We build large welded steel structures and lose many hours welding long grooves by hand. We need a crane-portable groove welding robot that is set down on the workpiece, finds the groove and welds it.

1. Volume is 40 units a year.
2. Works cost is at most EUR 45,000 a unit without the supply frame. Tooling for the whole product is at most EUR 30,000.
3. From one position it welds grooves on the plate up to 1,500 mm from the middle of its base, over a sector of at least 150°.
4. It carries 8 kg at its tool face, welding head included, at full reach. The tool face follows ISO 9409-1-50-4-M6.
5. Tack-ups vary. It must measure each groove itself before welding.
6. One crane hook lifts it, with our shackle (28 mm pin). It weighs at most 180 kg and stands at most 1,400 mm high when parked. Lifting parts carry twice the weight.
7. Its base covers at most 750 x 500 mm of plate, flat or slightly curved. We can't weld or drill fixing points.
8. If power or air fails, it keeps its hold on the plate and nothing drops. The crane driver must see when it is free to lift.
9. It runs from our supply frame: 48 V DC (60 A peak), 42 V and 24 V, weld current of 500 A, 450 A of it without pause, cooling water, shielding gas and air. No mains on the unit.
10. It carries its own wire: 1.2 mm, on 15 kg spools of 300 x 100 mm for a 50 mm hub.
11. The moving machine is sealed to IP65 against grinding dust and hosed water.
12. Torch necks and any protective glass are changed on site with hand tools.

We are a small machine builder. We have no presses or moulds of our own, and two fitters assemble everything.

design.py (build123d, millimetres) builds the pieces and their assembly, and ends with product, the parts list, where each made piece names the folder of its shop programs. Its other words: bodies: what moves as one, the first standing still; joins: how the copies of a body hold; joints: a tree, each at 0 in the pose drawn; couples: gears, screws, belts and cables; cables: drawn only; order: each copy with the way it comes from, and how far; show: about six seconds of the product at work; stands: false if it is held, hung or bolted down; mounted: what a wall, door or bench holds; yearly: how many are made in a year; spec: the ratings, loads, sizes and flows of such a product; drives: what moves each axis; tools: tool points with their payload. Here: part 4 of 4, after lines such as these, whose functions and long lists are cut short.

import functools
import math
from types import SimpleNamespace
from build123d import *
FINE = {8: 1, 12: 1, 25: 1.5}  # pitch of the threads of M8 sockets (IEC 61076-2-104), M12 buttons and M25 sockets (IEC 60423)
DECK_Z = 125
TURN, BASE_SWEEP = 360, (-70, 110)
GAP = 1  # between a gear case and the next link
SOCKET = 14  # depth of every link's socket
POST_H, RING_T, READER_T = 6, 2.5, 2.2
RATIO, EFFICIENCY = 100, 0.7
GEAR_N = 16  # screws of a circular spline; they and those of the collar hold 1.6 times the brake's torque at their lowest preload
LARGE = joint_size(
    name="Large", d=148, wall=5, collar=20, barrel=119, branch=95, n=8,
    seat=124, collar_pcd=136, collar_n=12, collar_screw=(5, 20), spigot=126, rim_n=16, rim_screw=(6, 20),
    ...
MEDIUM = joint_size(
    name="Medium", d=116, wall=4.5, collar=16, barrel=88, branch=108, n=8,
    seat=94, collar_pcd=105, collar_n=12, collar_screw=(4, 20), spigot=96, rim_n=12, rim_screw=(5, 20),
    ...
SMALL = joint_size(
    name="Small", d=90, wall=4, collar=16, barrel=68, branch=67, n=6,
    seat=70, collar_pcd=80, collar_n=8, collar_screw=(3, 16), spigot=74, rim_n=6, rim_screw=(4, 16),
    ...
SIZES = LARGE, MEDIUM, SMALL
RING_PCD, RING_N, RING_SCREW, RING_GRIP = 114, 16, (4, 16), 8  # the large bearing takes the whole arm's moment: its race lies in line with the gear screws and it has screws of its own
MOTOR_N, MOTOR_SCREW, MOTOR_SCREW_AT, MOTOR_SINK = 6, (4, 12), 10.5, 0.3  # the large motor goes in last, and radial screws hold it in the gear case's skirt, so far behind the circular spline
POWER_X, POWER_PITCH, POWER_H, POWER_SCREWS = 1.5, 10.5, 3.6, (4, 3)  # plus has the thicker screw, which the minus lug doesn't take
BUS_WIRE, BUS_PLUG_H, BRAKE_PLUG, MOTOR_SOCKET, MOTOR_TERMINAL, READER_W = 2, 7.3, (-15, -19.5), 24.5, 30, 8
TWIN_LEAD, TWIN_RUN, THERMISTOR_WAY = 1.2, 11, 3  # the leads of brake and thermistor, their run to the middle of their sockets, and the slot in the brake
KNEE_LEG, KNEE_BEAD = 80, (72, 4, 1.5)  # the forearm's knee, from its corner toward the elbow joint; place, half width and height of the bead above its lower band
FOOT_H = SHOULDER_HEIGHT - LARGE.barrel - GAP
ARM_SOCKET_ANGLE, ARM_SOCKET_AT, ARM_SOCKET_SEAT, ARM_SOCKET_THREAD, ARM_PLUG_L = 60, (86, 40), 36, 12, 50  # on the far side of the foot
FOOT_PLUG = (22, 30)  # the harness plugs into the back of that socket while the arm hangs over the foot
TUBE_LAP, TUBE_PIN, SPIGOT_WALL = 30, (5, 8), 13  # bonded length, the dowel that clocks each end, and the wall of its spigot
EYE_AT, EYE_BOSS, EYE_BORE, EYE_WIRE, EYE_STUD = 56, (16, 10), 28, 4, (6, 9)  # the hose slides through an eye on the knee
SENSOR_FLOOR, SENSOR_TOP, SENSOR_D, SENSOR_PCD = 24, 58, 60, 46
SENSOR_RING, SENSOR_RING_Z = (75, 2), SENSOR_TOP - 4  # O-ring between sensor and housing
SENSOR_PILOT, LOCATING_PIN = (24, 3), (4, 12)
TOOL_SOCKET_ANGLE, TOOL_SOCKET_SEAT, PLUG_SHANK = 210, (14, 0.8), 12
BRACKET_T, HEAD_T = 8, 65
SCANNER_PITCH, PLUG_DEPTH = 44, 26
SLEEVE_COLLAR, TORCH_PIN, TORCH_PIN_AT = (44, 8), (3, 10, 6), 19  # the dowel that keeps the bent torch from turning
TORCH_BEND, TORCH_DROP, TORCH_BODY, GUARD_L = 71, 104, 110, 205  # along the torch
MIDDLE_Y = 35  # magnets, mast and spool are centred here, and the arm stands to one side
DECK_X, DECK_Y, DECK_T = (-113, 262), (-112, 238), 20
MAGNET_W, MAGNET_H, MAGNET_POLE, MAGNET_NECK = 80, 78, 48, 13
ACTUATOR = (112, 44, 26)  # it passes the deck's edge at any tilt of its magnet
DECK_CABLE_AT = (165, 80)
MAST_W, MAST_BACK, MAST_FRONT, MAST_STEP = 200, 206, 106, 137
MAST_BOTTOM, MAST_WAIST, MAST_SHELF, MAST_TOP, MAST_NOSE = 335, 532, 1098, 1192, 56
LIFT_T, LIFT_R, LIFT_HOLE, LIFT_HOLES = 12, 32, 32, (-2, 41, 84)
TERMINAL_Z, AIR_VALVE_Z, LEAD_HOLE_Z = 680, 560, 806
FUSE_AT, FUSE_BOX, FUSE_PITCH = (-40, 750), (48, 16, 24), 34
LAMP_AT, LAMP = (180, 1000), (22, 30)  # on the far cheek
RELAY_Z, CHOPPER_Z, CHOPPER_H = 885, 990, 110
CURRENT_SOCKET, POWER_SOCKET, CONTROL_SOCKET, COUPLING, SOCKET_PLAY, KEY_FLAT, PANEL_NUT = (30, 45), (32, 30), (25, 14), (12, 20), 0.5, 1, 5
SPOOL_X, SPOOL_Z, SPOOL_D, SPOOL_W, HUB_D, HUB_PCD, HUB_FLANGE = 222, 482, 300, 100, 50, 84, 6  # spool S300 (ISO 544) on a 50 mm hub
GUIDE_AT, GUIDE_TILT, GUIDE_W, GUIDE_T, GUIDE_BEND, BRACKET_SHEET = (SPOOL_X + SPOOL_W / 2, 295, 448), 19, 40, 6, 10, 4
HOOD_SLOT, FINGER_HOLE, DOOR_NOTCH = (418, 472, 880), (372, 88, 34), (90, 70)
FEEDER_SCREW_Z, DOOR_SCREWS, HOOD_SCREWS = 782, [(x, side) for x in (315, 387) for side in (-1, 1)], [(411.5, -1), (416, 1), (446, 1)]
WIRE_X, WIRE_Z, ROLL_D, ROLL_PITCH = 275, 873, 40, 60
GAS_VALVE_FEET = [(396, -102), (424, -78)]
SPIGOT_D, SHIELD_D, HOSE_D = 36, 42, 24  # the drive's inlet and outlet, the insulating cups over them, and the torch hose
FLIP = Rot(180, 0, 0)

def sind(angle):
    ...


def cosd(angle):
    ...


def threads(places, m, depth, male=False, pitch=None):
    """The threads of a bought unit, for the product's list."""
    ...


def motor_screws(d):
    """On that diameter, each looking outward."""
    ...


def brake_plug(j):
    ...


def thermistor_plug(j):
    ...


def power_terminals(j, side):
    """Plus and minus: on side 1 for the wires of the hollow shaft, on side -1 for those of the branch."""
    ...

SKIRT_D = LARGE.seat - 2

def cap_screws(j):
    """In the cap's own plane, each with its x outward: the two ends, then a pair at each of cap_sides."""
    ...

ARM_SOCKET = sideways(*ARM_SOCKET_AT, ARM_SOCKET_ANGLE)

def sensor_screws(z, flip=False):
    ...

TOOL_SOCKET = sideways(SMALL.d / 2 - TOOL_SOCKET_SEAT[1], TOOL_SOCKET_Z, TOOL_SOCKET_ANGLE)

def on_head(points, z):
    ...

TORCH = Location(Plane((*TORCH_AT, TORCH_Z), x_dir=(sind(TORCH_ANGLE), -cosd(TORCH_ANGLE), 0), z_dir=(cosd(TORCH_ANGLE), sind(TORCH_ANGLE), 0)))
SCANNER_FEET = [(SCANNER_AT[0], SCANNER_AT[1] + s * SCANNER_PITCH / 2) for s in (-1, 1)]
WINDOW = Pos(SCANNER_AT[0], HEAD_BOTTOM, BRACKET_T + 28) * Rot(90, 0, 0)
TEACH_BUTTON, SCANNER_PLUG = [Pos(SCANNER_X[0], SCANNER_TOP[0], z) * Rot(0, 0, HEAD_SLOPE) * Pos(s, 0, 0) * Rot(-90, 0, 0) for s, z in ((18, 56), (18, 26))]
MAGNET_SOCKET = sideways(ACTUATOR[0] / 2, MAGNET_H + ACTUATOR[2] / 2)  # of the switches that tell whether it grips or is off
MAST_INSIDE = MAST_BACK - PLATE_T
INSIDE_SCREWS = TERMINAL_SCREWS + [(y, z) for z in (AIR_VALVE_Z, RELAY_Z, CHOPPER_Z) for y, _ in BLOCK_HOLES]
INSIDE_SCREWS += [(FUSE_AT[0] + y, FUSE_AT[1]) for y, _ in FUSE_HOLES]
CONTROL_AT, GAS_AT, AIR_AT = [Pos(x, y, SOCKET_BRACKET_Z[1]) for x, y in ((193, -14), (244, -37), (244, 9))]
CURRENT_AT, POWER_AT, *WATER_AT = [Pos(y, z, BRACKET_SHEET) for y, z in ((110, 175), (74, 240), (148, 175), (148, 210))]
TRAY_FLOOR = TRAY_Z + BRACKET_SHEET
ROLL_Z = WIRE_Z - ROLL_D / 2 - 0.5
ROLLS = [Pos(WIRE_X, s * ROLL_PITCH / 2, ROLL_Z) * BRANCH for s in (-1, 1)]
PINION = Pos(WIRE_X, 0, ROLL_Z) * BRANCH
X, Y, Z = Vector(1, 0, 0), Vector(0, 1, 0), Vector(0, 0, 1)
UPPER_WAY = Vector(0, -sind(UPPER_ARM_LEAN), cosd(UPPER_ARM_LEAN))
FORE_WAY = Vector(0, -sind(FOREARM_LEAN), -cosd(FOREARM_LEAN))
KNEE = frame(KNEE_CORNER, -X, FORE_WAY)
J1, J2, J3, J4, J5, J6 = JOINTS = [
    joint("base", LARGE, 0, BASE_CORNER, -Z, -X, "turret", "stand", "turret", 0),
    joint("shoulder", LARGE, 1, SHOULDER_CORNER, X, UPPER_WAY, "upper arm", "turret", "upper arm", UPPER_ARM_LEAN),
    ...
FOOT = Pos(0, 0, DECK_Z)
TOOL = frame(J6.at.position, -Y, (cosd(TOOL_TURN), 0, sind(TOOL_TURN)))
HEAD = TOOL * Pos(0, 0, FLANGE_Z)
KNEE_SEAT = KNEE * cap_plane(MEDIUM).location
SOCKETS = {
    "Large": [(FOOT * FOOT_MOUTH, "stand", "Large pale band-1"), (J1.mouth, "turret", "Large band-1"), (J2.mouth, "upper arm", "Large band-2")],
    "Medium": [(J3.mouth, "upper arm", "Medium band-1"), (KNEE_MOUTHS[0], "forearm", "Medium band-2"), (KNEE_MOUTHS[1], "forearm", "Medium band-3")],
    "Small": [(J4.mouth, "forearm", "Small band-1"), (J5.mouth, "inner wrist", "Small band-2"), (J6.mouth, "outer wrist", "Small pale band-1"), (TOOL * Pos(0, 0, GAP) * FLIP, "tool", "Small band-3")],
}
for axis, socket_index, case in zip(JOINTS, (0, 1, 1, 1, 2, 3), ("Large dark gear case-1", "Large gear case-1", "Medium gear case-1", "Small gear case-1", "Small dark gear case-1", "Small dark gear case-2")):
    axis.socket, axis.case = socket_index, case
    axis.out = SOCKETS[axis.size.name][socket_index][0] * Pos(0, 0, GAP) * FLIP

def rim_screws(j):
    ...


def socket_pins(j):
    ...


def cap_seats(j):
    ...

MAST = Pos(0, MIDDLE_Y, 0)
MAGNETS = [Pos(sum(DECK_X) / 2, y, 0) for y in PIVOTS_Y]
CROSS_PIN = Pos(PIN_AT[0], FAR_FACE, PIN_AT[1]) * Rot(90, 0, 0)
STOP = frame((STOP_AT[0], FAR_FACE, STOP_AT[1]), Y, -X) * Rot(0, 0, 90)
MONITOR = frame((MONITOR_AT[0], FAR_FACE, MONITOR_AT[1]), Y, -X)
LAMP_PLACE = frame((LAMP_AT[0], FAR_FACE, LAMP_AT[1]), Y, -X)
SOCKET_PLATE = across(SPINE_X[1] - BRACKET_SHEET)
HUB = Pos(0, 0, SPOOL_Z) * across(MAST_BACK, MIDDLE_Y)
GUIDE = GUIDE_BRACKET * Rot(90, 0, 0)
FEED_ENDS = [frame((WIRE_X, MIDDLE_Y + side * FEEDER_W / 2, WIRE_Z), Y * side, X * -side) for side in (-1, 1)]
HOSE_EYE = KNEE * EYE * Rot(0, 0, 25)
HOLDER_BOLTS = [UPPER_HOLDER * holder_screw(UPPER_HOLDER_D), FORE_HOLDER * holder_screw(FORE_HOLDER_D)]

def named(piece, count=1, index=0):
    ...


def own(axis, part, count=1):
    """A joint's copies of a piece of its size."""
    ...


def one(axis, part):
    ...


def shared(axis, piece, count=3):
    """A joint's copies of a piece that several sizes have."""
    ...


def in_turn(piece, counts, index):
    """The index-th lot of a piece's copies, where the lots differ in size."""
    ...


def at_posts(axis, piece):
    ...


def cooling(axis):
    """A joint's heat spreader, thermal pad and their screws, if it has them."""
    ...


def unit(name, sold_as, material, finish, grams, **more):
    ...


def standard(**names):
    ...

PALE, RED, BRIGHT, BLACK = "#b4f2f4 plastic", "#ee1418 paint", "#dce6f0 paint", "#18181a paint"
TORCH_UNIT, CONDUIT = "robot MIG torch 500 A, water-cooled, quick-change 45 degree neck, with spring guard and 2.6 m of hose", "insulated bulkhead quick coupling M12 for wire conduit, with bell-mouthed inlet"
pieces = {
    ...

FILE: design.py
    **unit("Force sensor", "six-axis force and torque sensor 200 N, 30 N m, 48 V, hollow, with a 24 V tool port", "aluminium", "aluminium", 260, threads=threads(sensor_screws(SENSOR_FLOOR, True) + sensor_screws(SENSOR_TOP), 4, 9)),
    **unit("Tool socket", "keyed M8 x 1 socket with plug, 8 pins", "brass", "nickel", 9, threads=threads([Pos()], 8, 5, True, FINE[8])),
    **unit("Teach button", "push button M12 x 1, 24 V", "brass", "#d05020 plastic", 12, threads=threads([Pos()], 12, 5, True, FINE[12])),
    **unit("Scanner", "2D laser line scanner 24 V 5 W, range 100 to 250 mm", "aluminium", BLACK, 280, threads=threads([p * FLIP for p in on_head(SCANNER_FEET, BRACKET_T)], 4, 10)),
    **unit("Spatter window", "protective glass 36 x 2", "glass", "clear", 5), **unit("Window seal", "flat seal 30 x 36 x 1, nbr", "rubber NBR", "black rubber", 0.4),
    **unit("Torch body", TORCH_UNIT, "brass", "chrome", 620), **unit("Gas nozzle", TORCH_UNIT, "copper", "chrome", 110),
    **unit("Contact tip", TORCH_UNIT, "copper", "copper", 25), **unit("Spring guard", TORCH_UNIT, "spring steel", "bright steel", 240),
    **unit("Standoff", "hexagon standoff M3 x 6, male and female", "brass", "brass", 1.3, threads=threads([Pos()], 3, 5, True) + threads([Pos(0, 0, POST_H)], 3, 4.5)),
    **unit("Grommet", "flanged rubber grommet for a 44 mm hole, 44 x 39", "rubber NBR", "black rubber", 7),
    **unit("Cross pin washer", "plain washer 31 x 56 x 4", "steel", "zinc steel", 54),
    **standard(Lug_screw="ISO10642 M8x25", Pivot_washer="ISO7089 M12", Pivot_bolt="ISO4762 M12x35", Mast_cover_screw="ISO7380 M5x8", Unit_screw="ISO4762 M4x12", Conduit_nut="ISO4035 M12",
               Bracket_screw="ISO7380 M6x10", Drive_washer="ISO7089 M6", Drive_screw="ISO4762 M6x16", Insulator_screw="ISO4762 M6x16", Valve_screw="ISO4762 M4x12", Feeder_cover_screw="ISO7380 M4x6", Foot_bolt="ISO4762 M10x45", Brake_screw="ISO4762 M3x10",
               Board_screw="ISO7380 M3x5", Spreader_screw="ISO7380 M3x12", Large_motor_screw="ISO10642 M{}x{}".format(*MOTOR_SCREW), Holder_screw="ISO4762 M5x45", Holder_nut="ISO7040 M5", Sensor_screw="ISO4762 M4x12", Tool_flange_screw="ISO4762 M4x16",
               Tool_dowel="ISO2338 6x14", Tool_screw="ISO10642 M6x16", Scanner_screw="ISO4762 M4x16", Head_screw="ISO4762 M5x60", Torch_set_screw="ISO4026 M6x12",
               Window_screw="ISO7380 M3x8", Hub_screw="ISO7380 M6x12", Sensor_seal="ORING {}x{}".format(*SENSOR_RING), Large_ring_screw="ISO4762 M{}x{}".format(*RING_SCREW),
               Tube_pin="ISO2338 {}x{}".format(*TUBE_PIN), Locating_pin="ISO2338 {}x{}".format(*LOCATING_PIN), Torch_pin="ISO2338 {}x{}".format(*TORCH_PIN)),
}

# The seven caps: copy, gasket, seat and body
CAPS = [("Base cap-1", "Large gasket-1", J1.seat, J1.body), ("Large cap-1", "Large gasket-2", J2.seat, J2.body), ("Medium cap-1", "Medium gasket-1", J3.seat, J3.body),
        ("Medium cap-2", "Medium gasket-2", KNEE_SEAT, "forearm"), *[(one(a, "cap"), one(a, "gasket"), a.seat, a.body) for a in (J4, J5, J6)]]
CAP_SCREWS = [len(cap_screws(j)) for j in SIZES for _ in cap_seats(j)]
WINDOW_PARTS = ["Window seal-1", "Spatter window-1", "Window frame-1", *named("Window screw", 2)]
TORCH_PARTS = ["Torch body-1", "Gas nozzle-1", "Contact tip-1"]
TUBE_ENDS = [(f"{end} tube end-1", f"{tube} tube-1") for end, tube in (("Shoulder", "Upper arm"), ("Elbow", "Upper arm"), ("Knee", "Forearm"), ("Wrist", "Forearm"))]
SPIGOTS = {"Large": [one(J1, "output flange"), one(J2, "output flange"), "Shoulder tube end-1"], "Medium": ["Elbow tube end-1", one(J3, "output flange"), "Knee tube end-1"],
           "Small": ["Wrist tube end-1", *[one(a, "output flange") for a in (J4, J5, J6)]]}
SOCKET_PINS = {j.name: [f"Socket pin-{3 * SIZES.index(j) + k + 1}" for k in range(len(SOCKETS[j.name]))] for j in SIZES}
LOCATING_PINS = named("Sensor pin", 2) + named("Locating pin", 2) + named("Diamond pin", 2)

bodies = {
    "stand": [], "turret": [],
    "upper arm": ["Shoulder tube end-1", "Upper arm tube-1", "Elbow tube end-1", "Upper cable holder-1", "Holder screw-1", "Holder nut-1", *named("Tube pin", 2)],
    "forearm": ["Forearm knee-1", "Knee tube end-1", "Forearm tube-1", "Wrist tube end-1", "Fore cable holder-1", "Holder screw-2", "Holder nut-2", *named("Tube pin", 2, 1), "Hose eye-1"],
    "inner wrist": [], "outer wrist": [],
    "tool": ["Sensor housing-1", "Force sensor-1", "Tool flange-1", "Tool dowel-1", "Tool bracket-1", "Scanner-1", "Scanner housing-1", "Sensor seal-1", *WINDOW_PARTS, "Teach button-1", "Shield bar-1", "Torch holder-1",
             "Torch sleeve-1", "Spring guard-1", *TORCH_PARTS, *named("Sensor screw", 4), *named("Tool flange screw", 4), *named("Tool socket", 2), *named("Tool screw", 4), *named("Scanner screw", 5),
             *named("Head screw", 5), *named("Torch set screw", 2), *LOCATING_PINS, "Centring plug-1", "Torch pin-1"],
    "spool": ["Spool hub-1", "Spool-1", "Wire coil-1", "Hub nut-1"],
    "cross pin": ["Cross pin-1", "Linch pin-1", "Linch clip-1"],
    "feed pinion": ["Feed pinion-1"], "outlet roll": ["Feed roll-1"], "inlet roll": ["Feed roll-2"],
}
joins = [
    # MAG fillet welds
    *[[f"{a}-1", f"{b}-1", "weld"] for a, b in (("Deck rail", "Deck"), ("Deck strip", "Deck"), ("Spine", "Deck"), ("Back plate", "Spine"), ("Near cheek", "Back plate"), ("Far cheek", "Back plate"), ("Shelf", "Back plate"),
                                                ("Shelf", "Near cheek"), ("Shelf", "Far cheek"), ("Socket bracket", "Spine"), ("Socket plate", "Spine"), ("Socket plate", "Deck"))],
    *[[f"Cross tube-{k}", other, "weld"] for k in (1, 2) for other in ("Lifting lug-1", f"Cross tube end-{k}")], ["Linch clip-1", "Cross pin-1", "clamp"],
    *[[end, tube, "glue"] for end, tube in TUBE_ENDS], *[[pin, end, "press"] for pin, (end, _) in zip(named("Tube pin", 4), TUBE_ENDS)],
    *[[pin, spigot, "press"] for j in SIZES for pin, spigot in zip(SOCKET_PINS[j.name], SPIGOTS[j.name])],
    *[[pin, seat, "press"] for pin, seat in zip(LOCATING_PINS, ["Force sensor-1"] * 2 + ["Tool bracket-1"] * 4)], ["Centring plug-1", "Tool bracket-1", "press"], ["Torch pin-1", "Torch holder-1", "press"],
    ["Upper cable holder-1", "Upper arm tube-1", "clamp"], ["Fore cable holder-1", "Forearm tube-1", "clamp"],
    ["Grommet-1", "Deck-1", "press"], ["Grommet-2", "Back plate-1", "press"],
    ["Tool dowel-1", "Tool flange-1", "press"], ["Torch sleeve-1", "Torch body-1", "glue"],
]
joints, couples, drives = [], [], []
for a in JOINTS:
    j = a.size
    bodies[a.body] += [a.case, *[one(a, p) for p in ("drive board", "housing", "bearing outer ring", "lip seal", "circular spline", "stator support", "stator", "windings", "rotor bearing outer ring", "brake", "encoder reader")],
                       *own(a, "gear screw", GEAR_N), *own(a, "collar screw", j.collar_n), *shared(a, "Brake screw"), *at_posts(a, "Standoff"), *at_posts(a, "Board screw"), *sum(cooling(a), []),
                       *(own(a, "ring screw", RING_N) + own(a, "motor screw", MOTOR_N)) * (j is LARGE)]
    bodies[a.driven] += [*[one(a, p) for p in ("bearing inner ring", "flexspline", "output shaft", "output flange", "output encoder ring")], *own(a, "shaft bearing inner ring", 2),
                         *own(a, "cup screw", j.n), *own(a, "flange screw", j.n), one(a, "flange pin")]
    bodies[a.rotor] = [*[one(a, p) for p in ("rotor shaft", "rotor", "wave generator", "rotor bearing inner ring", "brake disc", "motor encoder ring")], *own(a, "shaft bearing outer ring", 2)]
    joins += [[one(a, piece), one(a, seat), how] for piece, seat, how in (
        ("lip seal", "bearing outer ring", "press"), ("stator", "stator support", "glue"), ("rotor bearing outer ring", "stator support", "press"), ("rotor", "rotor shaft", "glue"),
        ("rotor bearing inner ring", "rotor shaft", "press"), ("wave generator", "rotor shaft", "press"), ("brake disc", "rotor shaft", "glue"), ("motor encoder ring", "rotor shaft", "glue"),
        ("output encoder ring", "output shaft", "glue"))]
    joins += [[ring, one(a, "rotor shaft"), "glue"] for ring in own(a, "shaft bearing outer ring", 2)]
    joins.append([one(a, "flange pin"), one(a, "bearing inner ring"), "press"])
    joins.append([one(a, "encoder reader"), one(a, "drive board"), "solder"])
    if j is not SMALL:
        bodies[a.driven] += own(a, "cup pin", 2)
        joins += [[pin, one(a, "bearing inner ring"), "press"] for pin in own(a, "cup pin", 2)]
        joins.append([*shared(a, "Thermal pad", 1), one(a, "heat spreader"), "glue"])
    hinge = {"type": "hinge", "at": list(a.at.position), "axis": list(a.way)}
    joints += [{"name": a.name, "on": a.driven if a.moves == a.body else a.body, "moves": a.moves, "range": list(BASE_SWEEP) if a is J1 else [-TURN - a.zero, TURN - a.zero], **hinge}, {"name": a.rotor, "on": a.body, "moves": a.rotor, **hinge}]
    couples.append({"follows": a.rotor, "drive": a.name, "ratio": RATIO if a.moves == a.body else -RATIO, "between": [one(a, "wave generator"), one(a, "flexspline")], "unit": True})
    drives.append({"joint": a.name, "by": [one(a, "stator"), one(a, "rotor")], "rated": j.rated, "peak": j.peak, "speed": j.speed, "brake": True})
for j in SIZES:
    for k, (_, body, band) in enumerate(SOCKETS[j.name]):
        bodies[body] += [band, SOCKET_PINS[j.name][k], *named(f"{j.name} rim screw", j.rim_n, k)]
for k, (cap, gasket, _, body) in enumerate(CAPS):
    bodies[body] += [cap, gasket, *in_turn("Cap screw", CAP_SCREWS, k)]
# A positive turn pays the wire off the spool and feeds it to the torch. The upper rolls, the valves and the stop button move inside their units
joints += [{"name": name, "type": "hinge", "on": "stand", "moves": body, "at": list((MAST * place).position), "axis": [-1, 0, 0]}
           for name, body, place in (("wire feed", "feed pinion", PINION), ("outlet roll", "outlet roll", ROLLS[0]), ("inlet roll", "inlet roll", ROLLS[1]))]
joints.append({"name": "spool", "type": "hinge", "on": "stand", "moves": "spool", "at": list(HUB.position), "axis": [1, 0, 0], "holds_by": ["Hub axle-1", "Spool hub-1"]})
joints.append({"name": "cross pin", "type": "hinge", "on": "stand", "moves": "cross pin", "at": list(CROSS_PIN.position), "axis": [0, 1, 0], "slack": True})
couples += [{"follows": roll, "drive": "wire feed", "ratio": -0.5, "between": [f"Feed roll-{k + 1}", "Feed pinion-1"], "unit": True} for k, roll in enumerate(("outlet roll", "inlet roll"))]
drives.append({"joint": "wire feed", "by": ["Feed motor-1", "Feed pinion-1"], "rated": 2.5, "peak": 5, "speed": 2000, "brake": False})


# ---------------------------------------------------------------- order of assembly
def put(names, way=None, travel=0):
    return {"put": [names] if isinstance(names, str) else names, **({"from": list(way), "travel": travel} if way else {})}


def group(name, *steps):
    return {"group": name, "steps": list(steps)}


def outward(place):
    return Plane(place).z_dir


def drive_steps(a):
    """A joint's cartridge is built on the bench and slid into its housing. The round cup meets the circular spline first, and the wave generator is turned into it last."""
    j, front, back, n = a.size, a.way, -a.way, a.size.n
    bearing = lambda k: [own(a, f"shaft bearing {side} ring", 2)[k] for side in ("outer", "inner")]
    cup, spline, motor, screws = put(f"@{a.name} output", front, 160), put(one(a, "circular spline"), back, 100), put(f"@{a.name} motor", back, 115), own(a, "gear screw", GEAR_N)
    if j is LARGE:
        core = [cup, put(own(a, "ring screw", RING_N), front, 30), spline, put(screws, back, 115), motor,
                *[put(name, outward(a.at * place), 16) for name, place in zip(own(a, "motor screw", MOTOR_N), motor_screws(SKIRT_D))]]
    else:
        core = [cup, spline, motor, put(screws, front, 70)]
    under_board, over_board = [put(names, back, 15) for names in cooling(a)[:2]], [put(names, back, 20) for names in cooling(a)[2:]]
    return [
        group(f"{a.name} rotor", put(one(a, "rotor shaft")), put(one(a, "rotor"), back, 80), put(bearing(0), front, 12), put(bearing(1), back, 15)),
        group(f"{a.name} motor", put(one(a, "stator support")), put([one(a, "rotor bearing outer ring"), one(a, "rotor bearing inner ring")], front, 12),
              put([one(a, "stator"), one(a, "windings")], back, 65), put(f"@{a.name} rotor", back, 95), put(one(a, "wave generator"), front, 20)),
        group(f"{a.name} card", put(one(a, "drive board")), put(one(a, "encoder reader"), front, 10)),
        group(f"{a.name} output", put([one(a, "bearing outer ring"), one(a, "bearing inner ring")]), put(one(a, "lip seal"), front, 10), put(one(a, "flange pin"), front, 12),
              *[put(own(a, "cup pin", 2), back, 15)] * (j is not SMALL), put(one(a, "flexspline"), back, 50), put(one(a, "output shaft"), back, 55), put(own(a, "cup screw", n), back, 135)),
        group(f"{a.name} drive", put(a.case), *core, put([one(a, "brake"), one(a, "brake disc")], back, 30), put(shared(a, "Brake screw"), back, 30), put(one(a, "motor encoder ring"), back, 10),
              put(one(a, "output encoder ring"), back, 10), put(at_posts(a, "Standoff"), back, 15), *under_board, put(f"@{a.name} card", back, 15), put(at_posts(a, "Board screw"), back, 12), *over_board,
              put(one(a, "output flange"), front, 15), put(own(a, "flange screw", n), front, 30)),
        group(f"{a.name} joint", put(one(a, "housing")), put(f"@{a.name} drive", front, 165), put(own(a, "collar screw", j.collar_n), front, 45)),
    ]


def lock(j, k):
    """A socket's dowel and radial screws, then its band."""
    n = j.rim_n
    screws = [put(name, outward(place), 24) for name, place in zip(named(f"{j.name} rim screw", n, k), rim_screws(j)[k * n : (k + 1) * n])]
    return [put(SOCKET_PINS[j.name][k], outward(socket_pins(j)[k]), 20), *screws, {"put": [SOCKETS[j.name][k][2]], "in_place": "wound"}]


def close(k):
    cap, gasket, seat, _ = CAPS[k]
    return [put(gasket, outward(seat), 45), put(cap, outward(seat), 45), put(in_turn("Cap screw", CAP_SCREWS, k), outward(seat), 35)]


def tube_steps(name, holder, k, way):
    """The holder covers the far end's dowel, so it slides on from the near end."""
    bolt, ((near, tube), (far, _)), pins = outward(HOLDER_BOLTS[k]), TUBE_ENDS[2 * k : 2 * k + 2], named("Tube pin", 2, k)
    return group(name, put(tube), put(far, way, 40), put(pins[1], X, 12), put(f"{holder} cable holder-1", -way, 660), put(near, -way, 40), put(pins[0], X, 12),
                 put(f"Holder screw-{k + 1}", bolt, 50), put(f"Holder nut-{k + 1}", -bolt, 15))


def both_sides(names, sides):
    return [put([name for name, s in zip(names, sides) if s == side], Y * side, 20) for side in (-1, 1)]


TORCH_WAY = outward(HEAD * TORCH)
order = [
    *[step for a in JOINTS for step in drive_steps(a)],
    tube_steps("upper tube", "Upper", 0, UPPER_WAY),
    tube_steps("fore tube", "Fore", 1, FORE_WAY),
    group("sensor", put("Force sensor-1"), put("Sensor seal-1", -Y, 8), put(LOCATING_PINS[0], Y, 10), put(LOCATING_PINS[1], -Y, 10)),
    group("tool flange", put("Sensor housing-1"), put("@sensor", -Y, 45), put(named("Sensor screw", 4), Y, 40), put("Tool flange-1", -Y, 10), put(named("Tool flange screw", 4), -Y, 30),
          put("Tool dowel-1", -Y, 15), put("Tool socket-1", outward(TOOL * TOOL_SOCKET), 10)),
    group("scanner case", put("Scanner housing-1"), *[put(name, outward(HEAD * WINDOW), 12) for name in WINDOW_PARTS],
          put("Teach button-1", outward(HEAD * TEACH_BUTTON), 10), put("Tool socket-2", outward(HEAD * SCANNER_PLUG), 10)),
    group("scanner bracket", put("Tool bracket-1"), put("Centring plug-1", Y, 10), put(LOCATING_PINS[2:], -Y, 10), put("Scanner-1", -Y, 10), put(named("Scanner screw", 2), Y, 25), put("@scanner case", -Y, 60), put(named("Scanner screw", 5)[2:], Y, 25)),
    group("torch", put("Torch holder-1"), put("Torch pin-1", TORCH_WAY, 10), put(TORCH_PARTS, -TORCH_WAY, 220), put("Torch sleeve-1", TORCH_WAY, 160), put(named("Torch set screw", 2), -Y, 25), put("Spring guard-1", TORCH_WAY, 60)),
    group("arm", put("@base joint"), put("@shoulder joint", -X, 30), *lock(LARGE, 1), put("@upper tube", UPPER_WAY, 30), *lock(LARGE, 2),
          put("@elbow joint", UPPER_WAY, 30), *lock(MEDIUM, 0), put("Forearm knee-1", X, 30), *lock(MEDIUM, 1), put("Hose eye-1", outward(HOSE_EYE), 14), put("@fore tube", FORE_WAY, 30), *lock(MEDIUM, 2),
          put("@wrist 1 joint", FORE_WAY, 30), *lock(SMALL, 0), put("@wrist 2 joint", -X, 30), *lock(SMALL, 1), put("@wrist 3 joint", -Z, 30), *lock(SMALL, 2),
          put("@tool flange", -Y, 30), *lock(SMALL, 3), *[step for k in range(len(CAPS)) for step in close(k)]),
    group("lifting head", put("Lifting lug-1"), put("Cross tube-1", Y, 20), put("Cross tube-2", -Y, 20), put("Cross tube end-1", Y, 20), put("Cross tube end-2", -Y, 20)),
    group("wire drive", put(["Feed plate-1", "Feed motor-1", "Feed pinion-1", *named("Feed roll", 2), *named("Pressure arm", 2), *named("Feed shield", 2)]), put("Drive insulator-1", -Z, 10),
          put(named("Drive washer", 4), -Z, 20), put(named("Drive screw", 4), -Z, 35)),
    put("Deck-1"), put("Deck rail-1", -Z, 20), put("Deck strip-1", Z, 20), put("Spine-1", Z, 20), put("Socket bracket-1", -Y, 20), put("Socket plate-1", Y, 20), put("Back plate-1", X, 80), put("Shelf-1", -X, 20),
    put("Near cheek-1", -Y, 20), put("Far cheek-1", Y, 20), put("@lifting head", Z, 100), put("Cross pin-1", Y, 230),
    put("Front lug plate-1", -X, 20), put(named("Lug screw", 5), -X, 30), *[put([f"Magnet {part}-{k + 1}" for part in ("poles", "top", "actuator")], Y * side, 200) for k, side in enumerate((-1, 1))],
    *[put([f"Pivot {part}-1", f"Pivot {part}-3"], -X, 45) for part in ("washer", "bolt")],
    put("Rear lug plate-1", X, 20), put(named("Lug screw", 5, 1), X, 30), *[put([f"Pivot {part}-2", f"Pivot {part}-4"], X, 45) for part in ("washer", "bolt")],
    put(named("Magnet socket", 2), X, 10), put("Grommet-1", Z, 14),
    put("Cross pin washer-1", -Y, 30), put("Linch pin-1", Z, 50), put("Linch clip-1", -Y, 20),
    {"put": ["Control socket-1"], "path": [[0, 0, 15], [0, -80, 0]]}, put(["Gas coupling-1", "Air coupling-1"], Z, 30), put(["Control socket nut-1", *named("Coupling nut", 2)], -Z, 30),
    put(["Current socket-1", "Supply socket-1", *named("Water coupling", 2)], X, 60), put(["Current socket nut-1", "Supply socket nut-1", *named("Coupling nut", 2, 1)], -X, 50),
    put("Lift lamp-1", Y, 40), {"put": ["Lift lamp nut-1"], "path": [[0, -30, 0], [-110, 0, 0]]},
    put(["Stop station base-1", "Stop station lid-1", "Stop button-1"], Y, 20), put("Gas flow monitor-1", Y, 20), put(named("Unit screw", 4), Y, 60),
    put("Terminal block-1", -X, 110), put(["Air valve-1", "Feed relay-1", "Brake chopper-1", "Stop fuse-1"], -X, 110), put(named("Unit screw", 4 + len(INSIDE_SCREWS))[4:], -X, 110),
    put("Guide bracket-1", Y, 60), put(named("Hub screw", 6)[4:], X, 30), put(["Conduit socket-1", "Conduit plug-1"], outward(GUIDE), 35), put("Conduit nut-1", -outward(GUIDE), 30),
    put(["Hub axle-1", "Spool hub-1"], X, 80), put(named("Hub screw", 4), X, 140),
    put("Feeder tray-1", X, 20), put(named("Bracket screw", 4), X, 30), put("Grommet-2", X, 14), put("@wire drive", Z, 130), put(named("Insulator screw", 4), -Z, 30),
    put("Gas valve-1", Z, 160), put(named("Valve screw", 2), -Z, 20), put("Feeder door-1", Z, 220), put("Feeder hood-1", Z, 220),
    *both_sides(named("Feeder cover screw", 3), [side for _, side in HOOD_SCREWS]), *both_sides(named("Door screw", 4), [side for _, side in DOOR_SCREWS]),
    put(["Spool-1", "Wire coil-1"], X, 130), put("Hub nut-1", X, 30),
    put("Upper cover-1", -X, 70), put("Lower cover-1", -X, 70), *both_sides(named("Mast cover screw", 10), (-1, 1) * 5),
    put("Foot-1", Z, 20), put(named("Foot bolt", 6), Z, 120), put("Arm socket-1", outward(ARM_SOCKET), 20),
    {"put": ["Foot plug-1"], "path": [list(outward(ARM_SOCKET) * -45), [0, 0, 90]]}, {"put": ["@arm"], "path": [[0, 0, 20], [-400, 0, 0]]}, *lock(LARGE, 0),
    put("@scanner bracket", -Y, 20), put(named("Tool screw", 4), -Y, 25), put("Shield bar-1", -Y, 80), put("@torch", -Y, 80), put(named("Head screw", 5), -Y, 80),
]


# ---------------------------------------------------------------- cables and hoses
# No mains reaches the unit. Its rails come through the supply and control sockets, each fused at its source on the supply frame:
#   48 V, 60 A peak, 40 A slow fuse: supply socket, terminal block, arm socket, foot plug, then from board to board by 4 mm2 wire as far as the elbow.
#     A 15 A fuse on the elbow's board guards the wrists' 1.5 mm2 wire. Each board steps down to its own 12 V and 3.3 V, and has a 500 mA fuse for its brake.
#     Each wire ends in a crimped ring lug, 8 wide at most on 4 mm2 and 6.6 on 1.5 mm2. The bus plug (7.5 across) goes through a hollow shaft first, then one lug after the other.
#     A bridge draws its motor's power, not its phase current. The controller slows a move that would take over 2.9 kW in all, or 0.7 kW at the wrists.
#     The brake chopper and its 4700 uF hang on the terminal block, on the arm's side of the contactors, and take the braking energy even after a stop.
#   24 V, 3 A: stop station, feed relay, the magnets' switches, lift lamp, flow monitor, gas valve and air valve. The force sensor makes 24 V for the tool socket from the 48 V rail.
#   42 V, 5 A from the power source's feed control: through the feed relay to the feed motor. Weld current, 500 A, comes through the current socket; water, gas and air have their couplings.
# Each joint's motor has three leads to the bridge on its own board, and its thermistor and its brake a twin lead each; the encoder's reader is soldered to the board.
#   A board cuts its current back from 90 C at the bridge or 110 C in the winding, and stops the arm on its brakes 10 C above that. It holds its brake open with a quarter of the releasing power.
# The bus cable has an RS-485 pair, their reference and the stop line, and runs with the 48 V wires to all six boards and the force sensor; the scanner and the teach button hang on the tool socket.
# The feed relay carries the 42 V, and joins the stop line to the 48 V through the stop fuse, 100 mA. In each of its two channels lie a contact of the stop button and a flux switch of each magnet.
#   So the arm runs only while both magnets grip. When a channel opens, the controller drops the weld current at once and the 48 V contactors 0.5 s later.
#   Without the stop line each board's brake switch opens, whatever its controller does, and a clamp empties the coil: the brake bites in 20 ms. The bridge holds the joint for 0.12 s at least, then is cut.
#   If the 48 V fails, the boards close their brakes as it sags, and the chopper's capacitor holds the arm meanwhile. Without the stop line the tool socket is dead.
# The air valve is fed by the controller's release output, in the parked pose only, and through the relay's opening path: the magnets let go only on command and under a braked arm, never on a stop alone.
# The lift lamp is fed through both magnets' off switches: the crane lifts only while it is lit.
def cable(d, finish, *points):
    return {"d": d, "finish": finish, "through": [[body, [round(v, 2) for v in at], [round(v, 3) for v in Vector(way).normalized()]] for body, at, way in points]}


def via(body, place, at, way):
    """A point of a cable, given in the frame of place."""
    return body, (place * Pos(at)).position, Plane(place).from_local_coords(Vector(way)) - place.position


def run(body, place, radius, *corners):
    """The points of a cable that runs straight between corners in the frame of place, and takes each of them with that radius."""
    corners = [Vector(c) for c in corners]
    ways = [(b - a).normalized() for a, b in zip(corners, corners[1:])]
    points = [(corners[0], ways[0])]
    for corner, a, b in zip(corners[1:], ways, ways[1:]):
        half = a.get_angle(b) / 2
        lead, inset = radius * sind(half) / cosd(half), radius / cosd(half) - radius
        points += [(corner - a * lead, a), *[(corner + (b - a).normalized() * inset, a + b)] * (half > 25), (corner + b * lead, b)]
    return [via(body, place, at, way) for at, way in [*points, (corners[-1], ways[-1])]]


def backward(points):
    return [(body, at, -way) for body, at, way in points[::-1]]


def riding(body, *points):
    return [(body, Vector(at), Vector(way)) for at, way in points]


def on_stand(*points):
    return riding("stand", *points)


def laid(d, finish, *corners):
    """A cable or hose of the stand."""
    return cable(d, finish, *run("stand", Pos(), BENDS * d, *corners))


def lane(k, r):
    """Where the k-th of the three harness wires lies in a bore."""
    return -r * cosd(120 * k), r * sind(120 * k)


def board_top(a):
    return a.at * Pos(0, 0, a.size.board_z - a.size.board_t) * FLIP


def pole(j, k, side, d):
    """Where the k-th wire ends: on its terminal, or in the bus plug."""
    return Vector(j.bus_at[0], side * j.bus_at[1], BUS_PLUG_H) if k == 2 else Vector(*power_terminals(j, side)[k], POWER_H + d / 2)

def through_joint(a, k, d):
    """From the output flange along the hollow shaft, in which it twists, then outward onto its terminal; the bus arches into its plug."""
    j, end, r = a.size, pole(a.size, k, 1, d), BENDS * d
    x, y = lane(k, j.bore / 4.2)
    corners = [(x, y, end.Z + r + 0.5), end + Z * (r + 0.5)] if k == 2 else [(x, y, end.Z)]
    return [via(a.driven, a.at, (x, -y, GAP + SOCKET), -Z), via(a.driven, a.at, (x, -y, j.brake_front), -Z), *run(a.body, board_top(a), r, (x, y, -r), *corners, end)]


def from_branch(a, k, d):
    """From the middle of the housing's branch, up round the motor and onto its terminal or into its plug."""
    j, end, r = a.size, pole(a.size, k, -1, d), BENDS * d
    (y, z), mouth, edge = lane(k, 2.2 if j is SMALL else 3.8), j.branch - SOCKET, j.support_d / 2 + 2
    z += j.barrel + j.board_z - j.board_t
    corners = [(edge, -j.bus_lane, end.Z + 3), (0, -j.bus_lane, end.Z + r + 1.5), end + (0, 0, r + 0.5)] if k == 2 else [(edge, end.Y, end.Z)]
    return run(a.body, board_top(a), r, (mouth - 0.5, y, z), (mouth - r - 1.5, y, z), *corners, end)


def harness(k):
    """The k-th wire, 48 V, 0 V or the bus cable, from the foot plug to the force sensor. Its loop in the foot lets it be plugged in under the hanging arm."""
    colour, (x, y) = ("red plastic", "black plastic", "grey plastic")[k], lane(k, LARGE.bore / 4.2)
    large, medium, small = [BUS_WIRE if k == 2 else j.wire for j in SIZES]
    inlet, toward = ARM_SOCKET_AT[0] - ARM_SOCKET_THREAD - FOOT_PLUG[1], Rot(0, 0, ARM_SOCKET_ANGLE)
    loop = [(toward * Pos(u, v + y, z + x)).position for u, v, z in ((inlet, 0, ARM_SOCKET_AT[1]), (22, 0, ARM_SOCKET_AT[1]), (0, 45, 32), (-52, 15, 22), (-30, -40, 14))]
    foot = run("stand", FOOT, 15, *loop, (-x, -y, loop[-1].Z), (-x, -y, FOOT_H - SOCKET - 8))
    knee = run("forearm", KNEE, 25, (x, y, KNEE_LEG - SOCKET - 25), (x, y, x), (MEDIUM.branch, y, x))
    return [cable(large, colour, *foot, *through_joint(J1, k, large)),
            cable(large, colour, *backward(from_branch(J1, k, large)), *through_joint(J2, k, large)[1:]),
            cable(medium, colour, *backward(from_branch(J2, k, medium)), *from_branch(J3, k, medium)),
            cable(small, colour, *backward(through_joint(J3, k, small)), *knee, *from_branch(J4, k, small)),
            cable(small, colour, *backward(through_joint(J4, k, small)[1:]), *from_branch(J5, k, small)),
            cable(small, colour, *backward(through_joint(J5, k, small)[1:]), *from_branch(J6, k, small)),
            cable(small, colour, *backward(through_joint(J6, k, small)), via("tool", TOOL, (*lane(k, 5), SENSOR_FLOOR + 8), Z))]


def leads(a):
    """Three from the windings, through the brake's way and round the board's edge; and the twin leads of brake and thermistor to their sockets under the board.
    A wrist's three lie straight behind the board while its drive slides in, and are plugged in through the mouth of the branch."""
    j, top = a.size, board_top(a)
    (x, pitch, height), r = j.motor_at, BENDS * j.lead
    brake_back = -j.board_t - POST_H
    coils = brake_back - j.brake_t - 2
    motor = [cable(j.lead, colour, *run(a.body, top, r, (j.lead_r, s * (j.lead + 0.3), coils), (j.lead_r, s * (j.lead + 0.3), coils + 5.4), (j.lead_out, s * pitch, height), (MOTOR_SOCKET + 1 if j is SMALL else x, s * pitch, height)))
             for s, colour in zip((1, 0, -1), ("blue plastic", "yellow plastic", "white plastic"))]
    twins = [cable(TWIN_LEAD, "black plastic", *run(a.body, top, BENDS * TWIN_LEAD, (u - way * TWIN_RUN, v, start), (u - way * TWIN_RUN, v, brake_back + 4.5), (u - way * 4, v, brake_back + 4.5)))
             for (u, v), way, start in ((brake_plug(j), -1, brake_back), (thermistor_plug(j), j.thermistor_at[1], coils))]
    return motor + twins


BENDS = 3.3  # the least radius of a cable, in diameters
BLACK_HOSE, AIR_HOSE, GAS_HOSE, WATER_HOSE = "#24211c rubber", "black rubber", "black plastic", "#203050 rubber"
CONTROL_TOP, GAS_BANJO, AIR_BANJO = (CONTROL_AT * Pos(0, 0, 10)).position, *[(place * Pos(-COUPLING[0] / 2 - 4, 0, 5)).position for place in (GAS_AT, AIR_AT)]
CURRENT_BACK, POWER_BACK, *WATER_BACKS = [(SOCKET_PLATE * place * Pos(0, 0, -length)).position for place, (_, length) in ((CURRENT_AT, CURRENT_SOCKET), (POWER_AT, POWER_SOCKET), *[(p, COUPLING) for p in WATER_AT])]
FUSE, LAMP_BACK = Vector(MAST_INSIDE - 18, MIDDLE_Y + FUSE_AT[0], FUSE_AT[1]), (LAMP_PLACE * Pos(0, 0, -LAMP[1])).position
LEAD_HOLE, DECK_HOLE = Vector(MAST_BACK, MIDDLE_Y, LEAD_HOLE_Z), Vector(*DECK_CABLE_AT, DECK_Z - DECK_T)
TERMINALS = [Vector(MAST_INSIDE - 18, MIDDLE_Y - 44 + 8 * k, TERMINAL_Z + 18) for k in range(12)]
AIR_VALVE, VALVE = Vector(MAST_INSIDE - 17, MIDDLE_Y, AIR_VALVE_Z), Vector(GAS_VALVE_FEET[0][0] - 7, MIDDLE_Y - 90, TRAY_FLOOR + 8)
MONITOR_BACK, TORCH_SOCKET = MONITOR.position, Vector(WIRE_X, MIDDLE_Y - 88, WIRE_Z - 20)
RELAY, CHOPPER = Vector(MAST_INSIDE - 18, MIDDLE_Y, RELAY_Z - 20), Vector(MAST_INSIDE - 18, MIDDLE_Y + 45, CHOPPER_Z - 30)
ARM_PLUG = FOOT * ARM_SOCKET * Pos(0, 0, ARM_PLUG_L)
PAY_OFF = Pos(GUIDE_AT[0], MIDDLE_Y, SPOOL_Z) * Rot(25, 0, 0) * Pos(0, 0, 9.4 - SPOOL_D / 2)  # where the wire leaves the full coil
EYE_RING = HOSE_EYE * Pos(0, 0, EYE_WIRE + 1 + EYE_BORE / 2)
cables = [
    *[wire for k in range(3) for wire in harness(k)],
    *[lead for a in JOINTS for lead in leads(a)],
    # Tool: sensor to socket, socket to scanner, and inside the scanner's housing
    cable(3, "black plastic", via("tool", TOOL * TOOL_SOCKET, (0, 0, TOOL_SOCKET_SEAT[1] + (SENSOR_D - SMALL.d) / 2), Z), via("tool", TOOL * TOOL_SOCKET, (0, 0, -5), Z)),
    cable(4, "#505458 plastic", via("tool", TOOL * TOOL_SOCKET, (0, 0, 14), Z), via("tool", HEAD, (-100, -30, -22), (-0.6, 0.8, 0.3)), via("tool", HEAD, (-133, 12, 8), (0, 0, 1)),
          via("tool", HEAD * SCANNER_PLUG, (0, 0, 14), -Z)),
    *[cable(3, "black plastic", via("tool", HEAD * place, (0, 0, -5), -Z), via("tool", HEAD * place, (0, 0, -PLUG_DEPTH - 0.5), -Z)) for place in (SCANNER_PLUG, TEACH_BUTTON)],
    # Mast: control and power to the terminal block, and from there to the arm's plug (in a spatter-proof sheath), chopper, stop station, flow monitor, air valve, feed relay, feed motor and gas valve
    cable(12, BLACK_HOSE, *on_stand((CONTROL_TOP - X * 2, Z), ((MAST_INSIDE - 18, -18, AIR_VALVE_Z - 80), Z), ((MAST_INSIDE - 18, -18, AIR_VALVE_Z + 15), Z), (TERMINALS[0] - Z * 36, Z))),
    laid(14, BLACK_HOSE, POWER_BACK, POWER_BACK - X * 15, (148, 54, POWER_BACK.Z), (148, 55, 570), TERMINALS[8] - Z * 54, TERMINALS[8] - Z * 36),
    laid(14, BLACK_HOSE, ARM_PLUG.position, (ARM_PLUG * Pos(0, 0, 60)).position, (186, 160, 200), (186, 96, 300), (186, 96, 606), TERMINALS[11] - Z * 48, TERMINALS[11] - Z * 36),
    laid(6, BLACK_HOSE, TERMINALS[11], TERMINALS[11] + Z * 20, (182, 105, 770), CHOPPER + Y * 25, CHOPPER),
    laid(5, "yellow plastic", TERMINALS[9], TERMINALS[9] + Z * 20, (156, 70, 790), STOP.position - Y * 40, STOP.position),
    laid(4, "grey plastic", TERMINALS[8], TERMINALS[8] + Z * 15, (140, 70, 780), MONITOR_BACK + (0, -30, 6), MONITOR_BACK + Z * 6),
    laid(4, "grey plastic", TERMINALS[5] - Z * 36, AIR_VALVE + (-1, -4, 20)),
    laid(7, BLACK_HOSE, TERMINALS[10], RELAY + Y * 36),
    laid(7, BLACK_HOSE, RELAY + (-8, 14, 0), LEAD_HOLE + (-32, 14, -2), LEAD_HOLE + (32, 14, -2), (275, MIDDLE_Y + 92, 798), (340, MIDDLE_Y + 92, 798), (340, MIDDLE_Y + 92, ROLL_Z), (340, MIDDLE_Y + 46, ROLL_Z)),
    laid(4, "grey plastic", TERMINALS[5], LEAD_HOLE + (-24, 8, -14), LEAD_HOLE + (20, 8, -14), (232, MIDDLE_Y - 10, 770), (238, MIDDLE_Y - 70, 790), (262, MIDDLE_Y - 80, 790), (HOOD_SLOT[0] - 30, MIDDLE_Y - 92, 798), (HOOD_SLOT[0] + 1, MIDDLE_Y - 92, 798)),
    # The stop line's fuse, the lift lamp, and each magnet's switches, in a spatter-proof sheath
    laid(2, "red plastic", TERMINALS[1], FUSE + (0, 4, -FUSE_BOX[1] / 2)),
    laid(2, "red plastic", FUSE + (0, 4, FUSE_BOX[1] / 2), RELAY - Y * 36),
    laid(4, "grey plastic", LAMP_BACK, LAMP_BACK - Y * 16, LAMP_BACK + (-30, -16, -20), (152, 92, 750), TERMINALS[7] + (-8, 0, 15), TERMINALS[7] - X * 8),
    *[laid(4, BLACK_HOSE, (magnet * MAGNET_SOCKET * Pos(0, 0, 14)).position, (magnet * MAGNET_SOCKET * Pos(0, 0, 32)).position, *way, DECK_HOLE + (*spot, -28), DECK_HOLE + (*spot, 440), *rise, terminal - Z * 50, terminal - Z * 36)
      for magnet, way, spot, rise, terminal in ((MAGNETS[0], [(160, -122, 78), (158, -90, 78)], (-8, -6), [(150, 72, 590), (135, 40, 620)], TERMINALS[3]), (MAGNETS[1], [], (-8, 6), [(160, 72, 620)], TERMINALS[10] - X * 8))],
    # Weld current in 120 mm2 welding cable for 105 C, and the cooling water's way to the torch and back
    cable(20, BLACK_HOSE, *run("stand", Pos(), 60, CURRENT_BACK, (150, 110, CURRENT_BACK.Z), (150, 110, 545), (124, 28, 690), (126, 28, LEAD_HOLE_Z + 3), LEAD_HOLE + (-4, -7, 3)),
          *on_stand(((248, MIDDLE_Y - 25, 815), (1.1, -1, 0.4)), (TORCH_SOCKET + (-2, -3, 0), (0, -1.3, 1)))),
    *[laid(6, WATER_HOSE, back, back - X * 20, (164 + 8 * k, 123, back.Z), (164 + 8 * k, 123, 600), (148 + 2 * k, 62 + 10 * k, 690), LEAD_HOLE + (-42, 8 * k - 8, -11), LEAD_HOLE + (20, 8 * k - 8, -11),
           LEAD_HOLE + (44 + 10 * k, 8 * k - 8, -18), TORCH_SOCKET + (12 + 3 * k, 5 + 8 * k, -64), TORCH_SOCKET + (12 + 3 * k, 5 + 8 * k, 0))
      for k, back in enumerate(WATER_BACKS)],
    # Shielding gas: coupling, flow monitor, valve, torch socket
    laid(6, GAS_HOSE, GAS_BANJO, GAS_BANJO - X * 70, (160, -30, 560), (112, -5, 700), (112, 70, 872), MONITOR_BACK + (-5, -40, -4), MONITOR_BACK + (-5, 0, -4)),
    laid(6, GAS_HOSE, MONITOR_BACK + (5, 0, -4), MONITOR_BACK + (5, -45, -4), LEAD_HOLE + (-60, 4, 12), LEAD_HOLE + (60, 4, 12), (268, MIDDLE_Y - 40, 798), (268, MIDDLE_Y - 104, 798), VALVE + (-35, -6, 0), VALVE - Y * 6),
    laid(6, GAS_HOSE, VALVE + Y * 6, VALVE + (-25, 6, 0), (335, MIDDLE_Y - 98, 800), TORCH_SOCKET + (10, -11, -45), TORCH_SOCKET + (10, -11, 0)),
    # Air, in spatter-proof hose: coupling, valve, and close under the deck to each magnet's actuator
    laid(6, AIR_HOSE, AIR_BANJO, AIR_BANJO - X * 62, AIR_VALVE + (0, -24, -50), AIR_VALVE + (0, -24, -20)),
    *[laid(6, AIR_HOSE, AIR_VALVE + (6 * side, 35, -20), AIR_VALVE + (6 * side, 35, -50), DECK_HOLE + (8, 6 * side, 300), DECK_HOLE + (8, 6 * side, -17), *way,
           *[(MAGNETS[side > 0] * Pos(30, -side * (ACTUATOR[1] / 2 + out), MAGNET_H + ACTUATOR[2] / 2)).position for out in (20, 0)])
      for side, way in ((-1, [(140, 20, 100), (120, -60, 100), (112, -90, 78), (108, -122, 78)]), (1, [(140, 150, 100)]))],
    # The welding wire leaves the spool, runs through the conduit to the feeder, and through the torch hose to the arc
    laid(1.2, "copper", PAY_OFF.position, GUIDE.position),
    cable(22, BLACK_HOSE, *run("stand", Pos(), 150, (GUIDE * Pos(0, 0, 132)).position, (GUIDE * Pos(0, 0, 280)).position, FEED_ENDS[1].position + Y * 335, FEED_ENDS[1].position)),
    # The torch hose is 2.6 m long, and the stretched arm needs 2.5. Parked, its slack hangs in a bight beside the mast; it slides through the eye on the knee.
    cable(HOSE_D, BLACK_HOSE, *on_stand((FEED_ENDS[0].position, -Y), ((236, -190, 790), (-0.35, -0.1, -1))),
          *riding("turret", ((190, -203, 460), -Z), ((135, -258, 382), (-1, -1, 0)), ((80, -313, 460), Z)),
          *riding("upper arm", ((62, -300, 930), (-0.3, 0, 1)), ((-85, -350, 1205), (-0.45, -0.65, 0.6))), via("forearm", EYE_RING, (0, 0, 0), X),
          *riding("forearm", ((-5, -550, 1000), (0.6, -0.2, -0.75))), *riding("tool", ((183, -730, 615), (0, -0.2, -1))), *[via("tool", HEAD * TORCH, (0, 0, z), -Z) for z in (TORCH_BODY + GUARD_L, TORCH_BODY)]),
]


def pose(angles, seconds, wire=0, **more):
    """wire: degrees of the feed pinion so far."""
    return {"move": {**{a.name: angle for a, angle in zip(JOINTS, angles)}, "wire feed": wire, "spool": wire / 2 * ROLL_D / (SPOOL_D - 20)}, "seconds": seconds, **more}


SCAN = [(-38.4, 8.6, -42.9, -34.3, 66.4, 0), (-25.1, -2.9, -16.8, -19.7, 53.1, 0), (3.5, -8.3, -3.7, -12, 24.5, 0), (50.7, -3.4, -15.6, -19, -22.7, 0), (77, 11.4, -49.1, -37.7, -49, 0), (88.5, 34.9, -100.7, -65.8, -60.5, 0)]
WELD = [(85.5, 30.4, -80.9, -50.5, -57.5, -5), (84.8, 26.9, -72.7, -45.8, -56.8, -5), (82.6, 24.6, -67.3, -42.6, -54.6, -5), (81.7, 21.7, -60.2, -38.5, -53.7, -5), (79.2, 19.8, -55.6, -35.8, -51.2, -5), (78, 17.3, -49.3, -32.1, -50, -5)]
WIRE_STEP = 300
show = [pose((-45.4, 28.1, -85.8, -57.7, 73.4, 0), 1), *[pose(angles, 0.4, steady=True) for angles in SCAN], pose((87.2, 33.6, -88.3, -54.6, -59.2, -5), 0.4),
        *[pose(angles, 0.35, WIRE_STEP * (k + 1), steady=True) for k, angles in enumerate(WELD)], pose((0,) * 6, 1, WIRE_STEP * len(WELD))]

product = {
    "name": "Portable robotic groove welding system",
    "yearly": 40,
    "pieces": pieces, "bodies": bodies, "joins": joins, "joints": joints, "couples": couples, "drives": drives, "cables": cables, "order": order, "show": show,
    "tools": [{"on": "Tool flange-1", "at": list(HEAD.position), "payload_kg": 8}],
    "stands": False, "mounted": named("Magnet poles", 2),
    "spec": {"grams": 160000, "volts": 48, "mates": [["Tool flange-1", "PCD 50"]],
             "loads": [{"on": "Lifting lug-1", "newtons": 3200, "way": [0, 0, 1], "at": [LIFT_HOLES[-1], MIDDLE_Y, MAST_TOP - LIFT_R + LIFT_HOLE / 2]}]},
}
